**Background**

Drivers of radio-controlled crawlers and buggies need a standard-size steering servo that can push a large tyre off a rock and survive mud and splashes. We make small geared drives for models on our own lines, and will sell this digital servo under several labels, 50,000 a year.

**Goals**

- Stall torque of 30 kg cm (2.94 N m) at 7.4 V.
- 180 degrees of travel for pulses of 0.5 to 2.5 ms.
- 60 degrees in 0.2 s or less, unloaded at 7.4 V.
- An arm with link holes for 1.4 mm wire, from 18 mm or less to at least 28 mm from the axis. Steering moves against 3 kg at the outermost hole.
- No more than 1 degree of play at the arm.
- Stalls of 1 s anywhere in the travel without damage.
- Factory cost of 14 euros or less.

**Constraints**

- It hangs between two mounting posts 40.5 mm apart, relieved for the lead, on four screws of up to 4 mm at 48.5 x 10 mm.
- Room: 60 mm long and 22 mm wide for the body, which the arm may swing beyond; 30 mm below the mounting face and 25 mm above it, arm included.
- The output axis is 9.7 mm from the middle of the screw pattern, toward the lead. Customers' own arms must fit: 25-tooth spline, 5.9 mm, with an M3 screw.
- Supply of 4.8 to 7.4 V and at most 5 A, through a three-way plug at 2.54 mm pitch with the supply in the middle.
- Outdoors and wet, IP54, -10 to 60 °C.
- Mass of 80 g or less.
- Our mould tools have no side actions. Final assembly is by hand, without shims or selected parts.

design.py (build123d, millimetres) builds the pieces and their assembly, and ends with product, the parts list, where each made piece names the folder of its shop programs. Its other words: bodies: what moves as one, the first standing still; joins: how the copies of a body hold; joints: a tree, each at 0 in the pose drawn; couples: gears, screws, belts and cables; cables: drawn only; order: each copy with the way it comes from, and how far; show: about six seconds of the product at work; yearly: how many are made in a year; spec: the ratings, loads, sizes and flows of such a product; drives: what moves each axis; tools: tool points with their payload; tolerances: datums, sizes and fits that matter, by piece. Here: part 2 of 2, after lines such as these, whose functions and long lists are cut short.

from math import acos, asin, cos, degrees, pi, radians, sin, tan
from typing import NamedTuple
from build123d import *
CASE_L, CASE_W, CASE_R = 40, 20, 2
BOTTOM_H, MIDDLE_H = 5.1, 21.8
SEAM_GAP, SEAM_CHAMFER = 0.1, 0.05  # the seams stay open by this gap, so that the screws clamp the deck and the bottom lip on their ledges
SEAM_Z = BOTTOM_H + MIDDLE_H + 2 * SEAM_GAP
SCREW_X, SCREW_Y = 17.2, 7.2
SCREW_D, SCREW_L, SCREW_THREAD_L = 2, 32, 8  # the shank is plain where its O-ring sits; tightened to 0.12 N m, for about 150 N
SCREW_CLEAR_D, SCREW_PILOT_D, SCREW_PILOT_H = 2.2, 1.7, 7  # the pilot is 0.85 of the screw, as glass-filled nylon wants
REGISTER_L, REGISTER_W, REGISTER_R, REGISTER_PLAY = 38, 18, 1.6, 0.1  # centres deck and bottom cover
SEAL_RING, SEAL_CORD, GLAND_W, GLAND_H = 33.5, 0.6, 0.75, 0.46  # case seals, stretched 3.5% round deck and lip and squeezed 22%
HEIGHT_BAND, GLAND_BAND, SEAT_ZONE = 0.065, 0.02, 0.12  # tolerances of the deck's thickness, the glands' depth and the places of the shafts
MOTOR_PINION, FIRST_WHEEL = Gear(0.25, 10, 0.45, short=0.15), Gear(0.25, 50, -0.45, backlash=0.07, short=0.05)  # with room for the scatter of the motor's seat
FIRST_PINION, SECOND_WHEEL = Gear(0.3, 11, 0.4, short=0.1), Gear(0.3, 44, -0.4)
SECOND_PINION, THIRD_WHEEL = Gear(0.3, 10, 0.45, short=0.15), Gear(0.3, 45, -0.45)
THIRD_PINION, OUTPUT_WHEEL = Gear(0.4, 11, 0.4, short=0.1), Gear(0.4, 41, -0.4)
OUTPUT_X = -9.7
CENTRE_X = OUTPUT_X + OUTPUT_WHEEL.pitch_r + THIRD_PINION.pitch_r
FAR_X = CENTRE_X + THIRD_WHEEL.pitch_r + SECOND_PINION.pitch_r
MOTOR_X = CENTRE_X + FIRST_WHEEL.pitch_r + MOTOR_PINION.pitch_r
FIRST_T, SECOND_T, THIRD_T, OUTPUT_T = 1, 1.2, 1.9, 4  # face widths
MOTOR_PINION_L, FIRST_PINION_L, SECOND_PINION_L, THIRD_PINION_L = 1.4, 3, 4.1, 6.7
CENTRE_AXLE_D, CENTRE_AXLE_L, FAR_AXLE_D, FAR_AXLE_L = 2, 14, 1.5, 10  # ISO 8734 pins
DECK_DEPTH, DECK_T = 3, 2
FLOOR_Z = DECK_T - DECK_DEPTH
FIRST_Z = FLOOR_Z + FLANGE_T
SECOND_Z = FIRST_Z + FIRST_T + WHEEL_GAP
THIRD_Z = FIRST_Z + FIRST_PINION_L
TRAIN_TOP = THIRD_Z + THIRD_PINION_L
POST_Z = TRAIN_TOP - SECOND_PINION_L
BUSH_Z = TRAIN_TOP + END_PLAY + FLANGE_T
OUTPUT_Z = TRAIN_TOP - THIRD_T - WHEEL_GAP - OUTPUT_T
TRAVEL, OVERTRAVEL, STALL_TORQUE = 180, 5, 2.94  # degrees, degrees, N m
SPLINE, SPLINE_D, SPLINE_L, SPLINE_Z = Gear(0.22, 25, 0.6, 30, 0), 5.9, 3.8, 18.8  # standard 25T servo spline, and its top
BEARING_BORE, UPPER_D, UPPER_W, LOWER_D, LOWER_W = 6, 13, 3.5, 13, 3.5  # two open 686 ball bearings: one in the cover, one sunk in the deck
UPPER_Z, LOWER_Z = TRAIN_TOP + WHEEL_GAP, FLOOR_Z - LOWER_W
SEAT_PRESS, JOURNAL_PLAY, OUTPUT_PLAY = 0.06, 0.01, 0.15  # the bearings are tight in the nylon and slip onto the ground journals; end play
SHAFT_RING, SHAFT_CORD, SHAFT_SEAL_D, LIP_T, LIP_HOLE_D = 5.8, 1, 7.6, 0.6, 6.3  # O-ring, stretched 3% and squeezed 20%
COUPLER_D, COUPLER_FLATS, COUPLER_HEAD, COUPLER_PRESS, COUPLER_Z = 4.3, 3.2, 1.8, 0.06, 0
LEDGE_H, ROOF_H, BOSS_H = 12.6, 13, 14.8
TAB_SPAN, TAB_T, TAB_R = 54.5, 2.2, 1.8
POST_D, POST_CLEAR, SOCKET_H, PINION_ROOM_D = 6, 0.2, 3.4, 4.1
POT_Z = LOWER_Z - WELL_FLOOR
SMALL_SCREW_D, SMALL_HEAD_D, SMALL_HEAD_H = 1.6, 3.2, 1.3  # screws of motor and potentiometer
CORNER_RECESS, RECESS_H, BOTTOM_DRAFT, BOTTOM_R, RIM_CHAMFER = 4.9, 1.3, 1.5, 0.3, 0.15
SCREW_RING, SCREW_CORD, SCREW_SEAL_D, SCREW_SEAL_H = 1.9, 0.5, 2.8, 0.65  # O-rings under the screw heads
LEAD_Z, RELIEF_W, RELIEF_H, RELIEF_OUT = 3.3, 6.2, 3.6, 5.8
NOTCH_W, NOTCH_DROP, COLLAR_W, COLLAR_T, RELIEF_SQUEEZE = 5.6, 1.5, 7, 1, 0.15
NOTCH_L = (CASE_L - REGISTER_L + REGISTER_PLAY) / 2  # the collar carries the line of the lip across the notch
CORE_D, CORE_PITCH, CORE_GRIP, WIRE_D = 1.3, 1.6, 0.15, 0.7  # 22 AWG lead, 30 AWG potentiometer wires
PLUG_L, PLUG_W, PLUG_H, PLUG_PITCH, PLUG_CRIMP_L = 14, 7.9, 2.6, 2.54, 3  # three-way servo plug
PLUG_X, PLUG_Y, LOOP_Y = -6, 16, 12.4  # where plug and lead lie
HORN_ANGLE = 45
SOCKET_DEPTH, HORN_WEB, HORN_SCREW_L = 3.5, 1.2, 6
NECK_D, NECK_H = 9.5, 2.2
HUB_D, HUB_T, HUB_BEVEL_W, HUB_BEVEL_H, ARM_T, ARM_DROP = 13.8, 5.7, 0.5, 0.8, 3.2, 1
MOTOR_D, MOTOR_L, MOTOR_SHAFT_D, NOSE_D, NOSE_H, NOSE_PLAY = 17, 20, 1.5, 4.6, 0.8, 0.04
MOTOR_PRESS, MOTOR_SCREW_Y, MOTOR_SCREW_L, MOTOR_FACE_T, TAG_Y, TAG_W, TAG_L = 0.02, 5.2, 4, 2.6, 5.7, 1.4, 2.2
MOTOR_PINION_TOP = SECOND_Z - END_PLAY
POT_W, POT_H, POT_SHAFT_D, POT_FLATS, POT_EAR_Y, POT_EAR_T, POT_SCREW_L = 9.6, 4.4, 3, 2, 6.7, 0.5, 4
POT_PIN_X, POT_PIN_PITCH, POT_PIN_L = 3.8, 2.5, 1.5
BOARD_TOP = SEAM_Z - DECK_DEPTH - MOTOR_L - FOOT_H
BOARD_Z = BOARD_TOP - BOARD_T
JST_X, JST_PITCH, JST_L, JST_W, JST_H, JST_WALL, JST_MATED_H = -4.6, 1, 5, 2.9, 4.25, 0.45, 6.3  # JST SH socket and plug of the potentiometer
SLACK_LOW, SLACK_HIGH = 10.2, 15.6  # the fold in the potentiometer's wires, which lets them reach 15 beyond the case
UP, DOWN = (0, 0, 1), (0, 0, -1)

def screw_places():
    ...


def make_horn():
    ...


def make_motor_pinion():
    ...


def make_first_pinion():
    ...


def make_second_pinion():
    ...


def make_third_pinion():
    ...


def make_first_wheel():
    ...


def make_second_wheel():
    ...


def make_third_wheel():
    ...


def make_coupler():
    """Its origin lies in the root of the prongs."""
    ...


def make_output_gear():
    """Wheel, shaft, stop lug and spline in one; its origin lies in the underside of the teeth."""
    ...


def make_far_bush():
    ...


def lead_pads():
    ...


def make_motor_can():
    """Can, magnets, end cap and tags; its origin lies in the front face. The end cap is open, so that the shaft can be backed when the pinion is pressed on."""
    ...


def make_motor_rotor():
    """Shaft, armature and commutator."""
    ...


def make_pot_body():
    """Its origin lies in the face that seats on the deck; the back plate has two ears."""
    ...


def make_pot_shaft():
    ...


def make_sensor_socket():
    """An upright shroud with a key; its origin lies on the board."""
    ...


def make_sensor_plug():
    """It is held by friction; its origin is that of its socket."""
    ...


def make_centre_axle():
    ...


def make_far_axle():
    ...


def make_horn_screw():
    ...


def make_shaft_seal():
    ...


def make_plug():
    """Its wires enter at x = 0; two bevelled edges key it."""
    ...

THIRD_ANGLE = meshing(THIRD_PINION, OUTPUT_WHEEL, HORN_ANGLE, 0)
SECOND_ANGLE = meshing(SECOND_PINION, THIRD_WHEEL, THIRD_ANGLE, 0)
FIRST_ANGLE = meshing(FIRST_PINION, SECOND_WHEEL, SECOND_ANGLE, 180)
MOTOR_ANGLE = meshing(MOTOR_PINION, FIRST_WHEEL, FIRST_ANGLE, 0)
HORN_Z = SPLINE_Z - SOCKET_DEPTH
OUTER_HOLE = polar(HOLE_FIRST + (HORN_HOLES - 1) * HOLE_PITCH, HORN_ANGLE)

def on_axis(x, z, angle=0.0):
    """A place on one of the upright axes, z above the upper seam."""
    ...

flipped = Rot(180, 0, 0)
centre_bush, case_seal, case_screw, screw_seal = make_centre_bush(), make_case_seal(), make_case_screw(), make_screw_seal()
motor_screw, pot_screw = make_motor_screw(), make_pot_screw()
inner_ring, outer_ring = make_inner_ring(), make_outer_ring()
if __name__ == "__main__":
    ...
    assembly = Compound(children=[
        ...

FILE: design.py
        Pos(JST_X, 0, BOARD_TOP) * make_sensor_socket(),  # Sensor socket-1
        Pos(JST_X, 0, BOARD_TOP) * make_sensor_plug(),  # Sensor plug-1
        *[Pos(0, 0, z) * case_seal for z in (SEAM_Z - GLAND_H / 2, BOTTOM_H + GLAND_H / 2)],  # Case seal
        *[at * Pos(0, 0, RECESS_H) * flipped * case_screw for at in screw_places()],  # Case screw
        *[at * Pos(0, 0, RECESS_H + SCREW_SEAL_H / 2) * screw_seal for at in screw_places()],  # Screw seal
        on_axis(MOTOR_X, -DECK_DEPTH) * make_motor_can(),  # Motor can-1
        on_axis(MOTOR_X, -DECK_DEPTH) * make_motor_rotor(),  # Motor rotor-1
        on_axis(MOTOR_X, MOTOR_PINION_TOP - MOTOR_PINION_L, MOTOR_ANGLE) * make_motor_pinion(),  # Motor pinion-1
        *[on_axis(MOTOR_X, FLOOR_Z) * Pos(0, y, 0) * motor_screw for y in (-MOTOR_SCREW_Y, MOTOR_SCREW_Y)],  # Motor screw, thread lock
        on_axis(OUTPUT_X, POT_Z) * make_pot_body(),  # Potentiometer body-1
        on_axis(OUTPUT_X, POT_Z, HORN_ANGLE) * make_pot_shaft(),  # Potentiometer shaft-1
        *[on_axis(OUTPUT_X, POT_Z - POT_H) * Pos(0, y, 0) * flipped * pot_screw for y in (-POT_EAR_Y, POT_EAR_Y)],  # Potentiometer screw
        on_axis(CENTRE_X, FLOOR_Z) * centre_bush,  # Centre bush-1
        on_axis(CENTRE_X, BUSH_Z) * flipped * centre_bush,  # Centre bush-2
        on_axis(FAR_X, BUSH_Z) * flipped * make_far_bush(),  # Far bush-1
        on_axis(CENTRE_X, -DECK_DEPTH) * make_centre_axle(),  # Centre axle-1
        on_axis(FAR_X, POST_Z - SOCKET_H) * make_far_axle(),  # Far axle-1
        on_axis(CENTRE_X, FIRST_Z, FIRST_ANGLE) * make_first_wheel(),  # First wheel-1
        on_axis(CENTRE_X, FIRST_Z, FIRST_ANGLE) * make_first_pinion(),  # First pinion-1
        on_axis(FAR_X, SECOND_Z, SECOND_ANGLE) * make_second_wheel(),  # Second wheel-1
        on_axis(FAR_X, POST_Z, SECOND_ANGLE) * make_second_pinion(),  # Second pinion-1
        on_axis(CENTRE_X, TRAIN_TOP - THIRD_T, THIRD_ANGLE) * make_third_wheel(),  # Third wheel-1
        on_axis(CENTRE_X, THIRD_Z, THIRD_ANGLE) * make_third_pinion(),  # Third pinion-1
        on_axis(OUTPUT_X, OUTPUT_Z, HORN_ANGLE) * make_output_gear(),  # Output gear-1
        on_axis(OUTPUT_X, COUPLER_Z, HORN_ANGLE) * make_coupler(),  # Coupler-1
        on_axis(OUTPUT_X, UPPER_Z) * inner_ring,  # Bearing inner ring-1
        on_axis(OUTPUT_X, LOWER_Z) * inner_ring,  # Bearing inner ring-2
        on_axis(OUTPUT_X, UPPER_Z) * outer_ring,  # Bearing outer ring-1
        on_axis(OUTPUT_X, LOWER_Z) * outer_ring,  # Bearing outer ring-2
        on_axis(OUTPUT_X, BOSS_H - LIP_T - SHAFT_CORD / 2 - 0.05) * make_shaft_seal(),  # Shaft seal-1
        on_axis(OUTPUT_X, HORN_Z, HORN_ANGLE) * make_horn(),  # Horn-1
        on_axis(OUTPUT_X, SPLINE_Z + HORN_WEB) * make_horn_screw(),  # Horn screw, thread lock-1
        Pos(PLUG_X, PLUG_Y, 0) * make_plug(),  # Plug-1
    ])

MOTOR = "brushed DC servo motor 17 x 20 mm, 7.4 V, 18500 rpm, stall 14 mNm at 3.8 A, with suppression varistor"
POTENTIOMETER = "rotary potentiometer 5k linear, 220 degrees, 3 mm flatted shaft"
BEARING = f"ball bearing 686 open {BEARING_BORE}x{UPPER_D}x{UPPER_W}"
NYLON = {"material": "PA6-GF30", "finish": "#1d1d1f plastic"}
GEAR_STEEL = {"material": "case-hardening steel 16MnCr5", "finish": "steel"}
WHEEL_STEEL = {"material": "alloy steel 42CrMo4", "finish": "steel"}


def copies(name, count):
    return [f"{name}-{k + 1}" for k in range(count)]


def hinge(name, x, **more):
    return {"name": name, "type": "hinge", "on": "case", "moves": name, "at": [x, 0, SEAM_Z], "axis": UP, **more}


def mesh(follows, drive, its_pinion, its_wheel, between):
    return {"follows": follows, "drive": drive, "ratio": -its_wheel.teeth / its_pinion.teeth, "between": between}


def forming_thread(d, pitch, length, threaded):
    return [{"male": True, "d": d, "pitch": -pitch, "from": [0, 0, threaded - length], "to": [0, 0, -length]}]


def lead_core(k, colour):
    """A core of the lead, from its pad under the board through the strain relief and round behind the case to the plug."""
    side, (pad_x, pad_y) = 1 - k, lead_pads()[k]
    y, plug_y, low = side * CORE_PITCH, PLUG_Y - side * PLUG_PITCH, PLUG_H / 2
    inside, outside, on_board = NOTCH_L + COLLAR_T - CASE_L / 2, -CASE_L / 2 - RELIEF_OUT, BOARD_Z - CORE_D / 2
    out, back = (-1, 0, 0), (1, 0, 0)
    way = [((pad_x, pad_y, on_board), out), ((pad_x - 1, pad_y, on_board - 0.05), out), ((inside, y, LEAD_Z), out), ((outside, y, LEAD_Z), out),
           ((outside - LOOP_Y / 2 + y, LOOP_Y / 2, (LEAD_Z + low) / 2), (0, 1, (low - LEAD_Z) / LOOP_Y)), ((outside, LOOP_Y - y, low), back),
           ((PLUG_X, plug_y, low), back), ((PLUG_X + PLUG_CRIMP_L, plug_y, low), back)]
    return {"d": CORE_D, "finish": f"{colour} plastic", "through": [["case", at, direction] for at, direction in way]}


def pot_wire(k, colour):
    """A wire of the potentiometer, from its pin through a fold of slack to the sensor plug."""
    pin_x, pin_y, plug_y = OUTPUT_X - POT_PIN_X, (k - 1) * POT_PIN_PITCH, (k - 1) * JST_PITCH
    bend, along = (JST_X - pin_x) / 4, (1, 0, 0)
    way = [((pin_x, pin_y, SEAM_Z + POT_Z - POT_H - POT_PIN_L), DOWN), ((pin_x, pin_y, SLACK_LOW + bend), DOWN), ((pin_x + bend, pin_y, SLACK_LOW), along),
           ((pin_x + 2 * bend, (pin_y + plug_y) / 2, (SLACK_LOW + SLACK_HIGH) / 2), UP), ((JST_X - bend, plug_y, SLACK_HIGH), along),
           ((JST_X, plug_y, SLACK_HIGH - bend), DOWN), ((JST_X, plug_y, BOARD_TOP + JST_MATED_H - 1.5), DOWN)]
    return {"d": WIRE_D, "finish": f"{colour} plastic", "through": [["case", at, direction] for at, direction in way]}


product = {
    "name": "30 kg digital RC servo",
    "yearly": 50000,
    "pieces": {
        "Gear cover": {"folder": "gear_cover", **NYLON},
        "Middle case": {"folder": "middle_case", "material": "aluminium 6063-T6", "finish": "#202022 anodised aluminium"},
        "Bottom cover": {"folder": "bottom_cover", **NYLON},
        "Gear deck": {"folder": "gear_deck", **NYLON},
        "Horn": {"folder": "horn", **NYLON},
        "Strain relief": {"folder": "strain_relief", "material": "rubber EPDM", "finish": "black rubber"},
        "Motor pinion": {"folder": "motor_pinion", "material": "brass C360", "finish": "brass"},
        "First wheel": {"folder": "first_wheel", **WHEEL_STEEL},
        "First pinion": {"folder": "first_pinion", **GEAR_STEEL},
        "Second wheel": {"folder": "second_wheel", **WHEEL_STEEL},
        "Second pinion": {"folder": "second_pinion", **GEAR_STEEL},
        "Third wheel": {"folder": "third_wheel", **GEAR_STEEL},  # case-hardened, with its toothed hole stopped off
        "Third pinion": {"folder": "third_pinion", **GEAR_STEEL},
        "Output gear": {"folder": "output_gear", **GEAR_STEEL, "finish": "nickel"},  # moulded from a powder grade like 16MnCr5
        "Coupler": {"folder": "coupler", "material": "acetal (POM)", "finish": "white plastic"},
        "Centre bush": {"folder": "centre_bush", "material": "brass C360", "finish": "brass"},
        "Far bush": {"folder": "far_bush", "material": "brass C360", "finish": "brass"},
        "Control board": {"folder": "control_board", "material": "FR4", "finish": "green plastic"},
        "Motor can": {"bought": MOTOR, "material": "steel", "finish": "zinc steel", "grams": 14,
                      "threads": [{"male": False, "d": SMALL_SCREW_D, "pitch": 0.35, "from": [0, y, 0], "to": [0, y, -MOTOR_FACE_T]} for y in (-MOTOR_SCREW_Y, MOTOR_SCREW_Y)]},
        "Motor rotor": {"bought": MOTOR, "material": "steel", "finish": "copper", "grams": 6},
        "Potentiometer body": {"bought": POTENTIOMETER, "material": "PBT-GF30", "finish": "black plastic", "grams": 1},
        "Potentiometer shaft": {"bought": POTENTIOMETER, "material": "brass", "finish": "brass", "grams": 0.4},
        "Bearing inner ring": {"bought": BEARING, "material": "bearing steel 100Cr6", "finish": "steel", "grams": 0.5},
        "Bearing outer ring": {"bought": BEARING, "material": "bearing steel 100Cr6", "finish": "steel", "grams": 1.4},
        "Sensor socket": {"bought": "JST BM03B-SRSS-TB keyed 3-way socket, 1 mm pitch, 1 A", "material": "PA66", "finish": "white plastic", "grams": 0.06},
        "Sensor plug": {"bought": "JST SHR-03V-S keyed 3-way plug, 1 mm pitch, 1 A", "material": "PBT", "finish": "white plastic", "grams": 0.04},
        "Centre axle": {"bought": f"ISO8734 hardened dowel pin {CENTRE_AXLE_D}x{CENTRE_AXLE_L}", "material": "bearing steel 100Cr6", "finish": "steel", "grams": 0.35},
        "Far axle": {"bought": f"ISO8734 hardened dowel pin {FAR_AXLE_D}x{FAR_AXLE_L}", "material": "bearing steel 100Cr6", "finish": "steel", "grams": 0.14},
        "Case screw": {"bought": f"thread-forming pan head screw for plastics {SCREW_D}x{SCREW_L}, partly threaded, nickel plated", "material": "steel", "finish": "nickel", "grams": 0.8,
                       "threads": forming_thread(SCREW_D, 0.6, SCREW_L, SCREW_THREAD_L)},
        "Potentiometer screw": {"bought": f"thread-forming pan head screw for plastics {SMALL_SCREW_D}x{POT_SCREW_L}, zinc plated", "material": "steel", "finish": "zinc steel", "grams": 0.12,
                                "threads": forming_thread(SMALL_SCREW_D, 0.5, POT_SCREW_L, POT_SCREW_L)},
        "Motor screw, thread lock": {"bought": f"ISO7045 M{SMALL_SCREW_D}x{MOTOR_SCREW_L}"},
        "Horn screw, thread lock": {"bought": f"ISO7380 M3x{HORN_SCREW_L}", "finish": "blackened steel"},
        "Plug": {"bought": f"keyed 3-way servo plug for DC power and signal, {PLUG_PITCH} mm pitch, 7.4 V, 5 A peak", "material": "PA66", "finish": "black plastic", "grams": 0.4},
        "Case seal": {"bought": f"O-ring {SEAL_RING}x{SEAL_CORD} NBR", "material": "rubber NBR", "finish": "black rubber", "grams": 0.05},  # round as sold
        "Shaft seal": {"bought": f"ORING {SHAFT_RING}x{SHAFT_CORD}", "material": "rubber NBR"},
        "Screw seal": {"bought": f"ORING {SCREW_RING}x{SCREW_CORD}", "material": "rubber NBR"},
    },
    "bodies": {
        "case": ["Middle case-1"],
        "output": ["Output gear-1", "Coupler-1", "Horn-1", "Horn screw, thread lock-1", "Potentiometer shaft-1", "Bearing inner ring-1", "Bearing inner ring-2"],
        "third gear": ["Third wheel-1", "Third pinion-1"],
        "second gear": ["Second wheel-1", "Second pinion-1"],
        "first gear": ["First wheel-1", "First pinion-1"],
        "rotor": ["Motor rotor-1", "Motor pinion-1"],
    },
    # The centre axle is a push fit, shut in between motor and cover; the shaft of the motor is backed at its rear end while the pinion is pressed on
    "joins": [
        ["Motor pinion-1", "Motor rotor-1", "press"],
        ["First pinion-1", "First wheel-1", "press"],
        ["Second pinion-1", "Second wheel-1", "press"],
        ["Third pinion-1", "Third wheel-1", "press"],
        ["Coupler-1", "Output gear-1", "press"],
        ["Coupler-1", "Potentiometer shaft-1", "press"],
        ["Far axle-1", "Gear deck-1", "press"],
        ["Gear deck-1", "Gear cover-1", "press"],
        ["Centre bush-1", "Gear deck-1", "press"],
        ["Centre bush-2", "Gear cover-1", "press"],
        ["Far bush-1", "Gear cover-1", "press"],
        ["Bearing outer ring-1", "Gear cover-1", "press"],
        ["Bearing outer ring-2", "Gear deck-1", "press"],
        ["Control board-1", "Motor can-1", "solder"],
        ["Sensor socket-1", "Control board-1", "solder"],
        ["Sensor plug-1", "Sensor socket-1", "press"],
    ],
    "joints": [
        # The range is that of the pulses; the stop lug meets the cover OVERTRAVEL degrees beyond each end
        hinge("output", OUTPUT_X, range=[-TRAVEL / 2 - HORN_ANGLE, TRAVEL / 2 - HORN_ANGLE]),
        hinge("third gear", CENTRE_X),
        hinge("second gear", FAR_X),
        hinge("first gear", CENTRE_X),
        hinge("rotor", MOTOR_X),
    ],
    "couples": [
        mesh("third gear", "output", THIRD_PINION, OUTPUT_WHEEL, ["Third pinion-1", "Output gear-1"]),
        mesh("second gear", "third gear", SECOND_PINION, THIRD_WHEEL, ["Second pinion-1", "Third wheel-1"]),
        mesh("first gear", "second gear", FIRST_PINION, SECOND_WHEEL, ["First pinion-1", "Second wheel-1"]),
        mesh("rotor", "first gear", MOTOR_PINION, FIRST_WHEEL, ["Motor pinion-1", "First wheel-1"]),
    ],
    # At 7.4 V, through a gear train of about 70% efficiency; the peak is the stall torque, and the speed is without load
    "drives": [{"joint": "output", "by": ["Motor can-1", "Motor rotor-1"], "rated": 1.0, "peak": STALL_TORQUE, "speed": 330, "brake": False}],
    "tools": [{"on": "Horn-1", "payload_kg": 3, "at": [OUTPUT_X + OUTER_HOLE[0], OUTER_HOLE[1], SEAM_Z + HORN_Z + NECK_H + HUB_T - ARM_DROP]}],
    # Supply: 4.8 to 7.4 V from the receiver, at most 3.8 A at stall, on the lead's red and black cores; 3.3 V, 5 mA from the regulator U2.
    # Motor: bridge Q1 to Q4 (12 A; forward, reverse, coast and brake), its tags soldered into the board; the shunt R11 and the comparator of U1 limit the current to the value set at calibration, at which the output stalls at 2.94 N m.
    # Potentiometer: three wires and the sensor plug, to 3.3 V, the converter input of U1 and ground.
    # Command: pulses of 0.5 to 2.5 ms on the white core to U1. Thermistor R7: bedded in heat-sink paste against the motor, to U1.
    # The program of U1 holds the position, never drives outward beyond the travel, coasts for 40 microseconds before it brakes or reverses,
    # and backs off at 70 C or when the squared current has added up to 2 s of stall; it is no part of this design
    # The lead is 300 mm long, and is drawn as one short loop
    "cables": [*[lead_core(k, colour) for k, colour in enumerate(["black", "red", "white"])],
               *[pot_wire(k, colour) for k, colour in enumerate(["black", "yellow", "red"])]],
    "order": [
        {"put": ["Middle case-1"]},
        {"group": "motor", "steps": [
            {"put": ["Motor can-1", "Motor rotor-1"]},
            {"put": ["Motor pinion-1"], "from": UP, "travel": 6}]},
        {"group": "deck", "steps": [
            {"put": ["Gear deck-1"]},
            {"put": ["Centre bush-1", "Far axle-1"], "from": UP, "travel": 16},
            {"put": ["Bearing inner ring-2", "Bearing outer ring-2"], "from": UP, "travel": 20},
            {"put": ["Potentiometer body-1", "Potentiometer shaft-1"], "from": DOWN, "travel": 24},
            {"put": copies("Potentiometer screw", 2), "from": DOWN, "travel": 18},
            {"put": ["@motor"], "from": DOWN, "travel": 26},
            {"put": copies("Motor screw, thread lock", 2), "from": UP, "travel": 18}]},
        {"put": ["@deck"], "from": UP, "travel": 40},
        # The potentiometer is plugged in outside the case; the board then seats on the motor's feet and the deck's legs, and the tags are soldered from below
        {"group": "board", "steps": [
            {"put": ["Control board-1"]},
            {"put": ["Sensor socket-1"], "from": UP, "travel": 8},
            {"put": ["Sensor plug-1"], "from": UP, "travel": 8}]},
        {"put": ["@board"], "from": DOWN, "travel": 14},
        {"put": ["Centre axle-1"], "from": UP, "travel": 56},
        {"group": "first gear", "steps": [{"put": ["First wheel-1"]}, {"put": ["First pinion-1"], "from": UP, "travel": 4}]},
        {"put": ["@first gear"], "from": UP, "travel": 70},
        {"group": "second gear", "steps": [{"put": ["Second wheel-1"]}, {"put": ["Second pinion-1"], "from": UP, "travel": 4}]},
        {"put": ["@second gear"], "from": UP, "travel": 74},
        {"group": "output gear", "steps": [{"put": ["Output gear-1"]}, {"put": ["Coupler-1"], "from": DOWN, "travel": 10}]},
        # The potentiometer is set to mid-travel, and the output gear goes on with its lug toward the lead
        {"put": ["@output gear"], "from": UP, "travel": 76},
        {"group": "third gear", "steps": [{"put": ["Third wheel-1"]}, {"put": ["Third pinion-1"], "from": DOWN, "travel": 4}]},
        {"put": ["@third gear"], "from": UP, "travel": 86},
        {"put": ["Case seal-1"], "from": UP, "travel": 100},
        {"group": "gear cover", "steps": [
            {"put": ["Gear cover-1"]},
            {"put": ["Centre bush-2", "Far bush-1", "Shaft seal-1"], "from": DOWN, "travel": 15},
            {"put": ["Bearing inner ring-1", "Bearing outer ring-1"], "from": DOWN, "travel": 15}]},
        {"put": ["@gear cover"], "from": UP, "travel": 112},
        {"group": "bottom cover", "steps": [
            {"put": ["Bottom cover-1"]},
            {"put": ["Strain relief-1"], "from": UP, "travel": 8},
            {"put": ["Case seal-2"], "from": UP, "travel": 10},
            {"put": copies("Screw seal", 4), "from": DOWN, "travel": 4}]},
        # The lead is pushed through the strain relief, soldered to the open underside of the board, and drawn back as the cover closes; the joints are varnished first
        {"put": ["@bottom cover"], "from": DOWN, "travel": 30},
        {"put": ["Plug-1"], "from": [1, 0, 0], "travel": 10},
        {"put": copies("Case screw", 4), "from": DOWN, "travel": 62},
        {"put": ["Horn-1"], "from": UP, "travel": 118},
        {"put": ["Horn screw, thread lock-1"], "from": UP, "travel": 130},
    ],
    # The moulds are cut and tuned to the seats of the shafts, and to the heights that set the squeeze of the case seals
    "tolerances": {
        "Gear deck": {"datums": [[SCREW_X, SCREW_Y - SCREW_CLEAR_D, 0], [OUTPUT_X, (LOWER_D - SEAT_PRESS) / 2, LOWER_Z + 1]],
                      "features": [{"at": [SCREW_X, 0, -DECK_DEPTH], "place": HEIGHT_BAND},
                                   *[{"at": [x, 0, z], "position": SEAT_ZONE} for x, z in ((CENTRE_X, FLOOR_Z - 1), (MOTOR_X, NOSE_H / 2 - DECK_DEPTH), (FAR_X, POST_Z - 1))]]},
        "Gear cover": {"datums": [[SCREW_X, SCREW_Y - SCREW_CLEAR_D, 0], [OUTPUT_X, (UPPER_D - SEAT_PRESS) / 2, UPPER_Z + 1]],
                       "features": [{"at": [x, 0, BUSH_Z + 1], "position": SEAT_ZONE} for x in (CENTRE_X, FAR_X)]},
        "Middle case": {"datums": [[0, REGISTER_W / 2 - 0.2, MIDDLE_H + SEAM_GAP - DECK_DEPTH]],
                        "features": [{"at": [0, REGISTER_W / 2 + GLAND_W / 2, z], "place": GLAND_BAND} for z in (GLAND_H - SEAM_GAP, MIDDLE_H + SEAM_GAP - GLAND_H)]},
    },
    "show": [
        {"move": {"output": -HORN_ANGLE}, "seconds": 0.8},
        {"move": {"output": -TRAVEL / 2 - HORN_ANGLE}, "seconds": 1.2},
        {"move": {"output": TRAVEL / 2 - HORN_ANGLE}, "seconds": 2},
        {"move": {"output": -HORN_ANGLE}, "seconds": 1.2},
        {"move": {"output": 0}, "seconds": 0.8},
    ],
    "spec": {"grams": 78,
             "size": [TAB_SPAN, None, SEAM_Z + HORN_Z + NECK_H + HUB_T], "volts": 7.4, "ip": 54, "use": "vehicle, outdoor, wet", "celsius": [-10, 60],
             "loads": [{"joint": "output", "newton_metres": STALL_TORQUE}]},
}
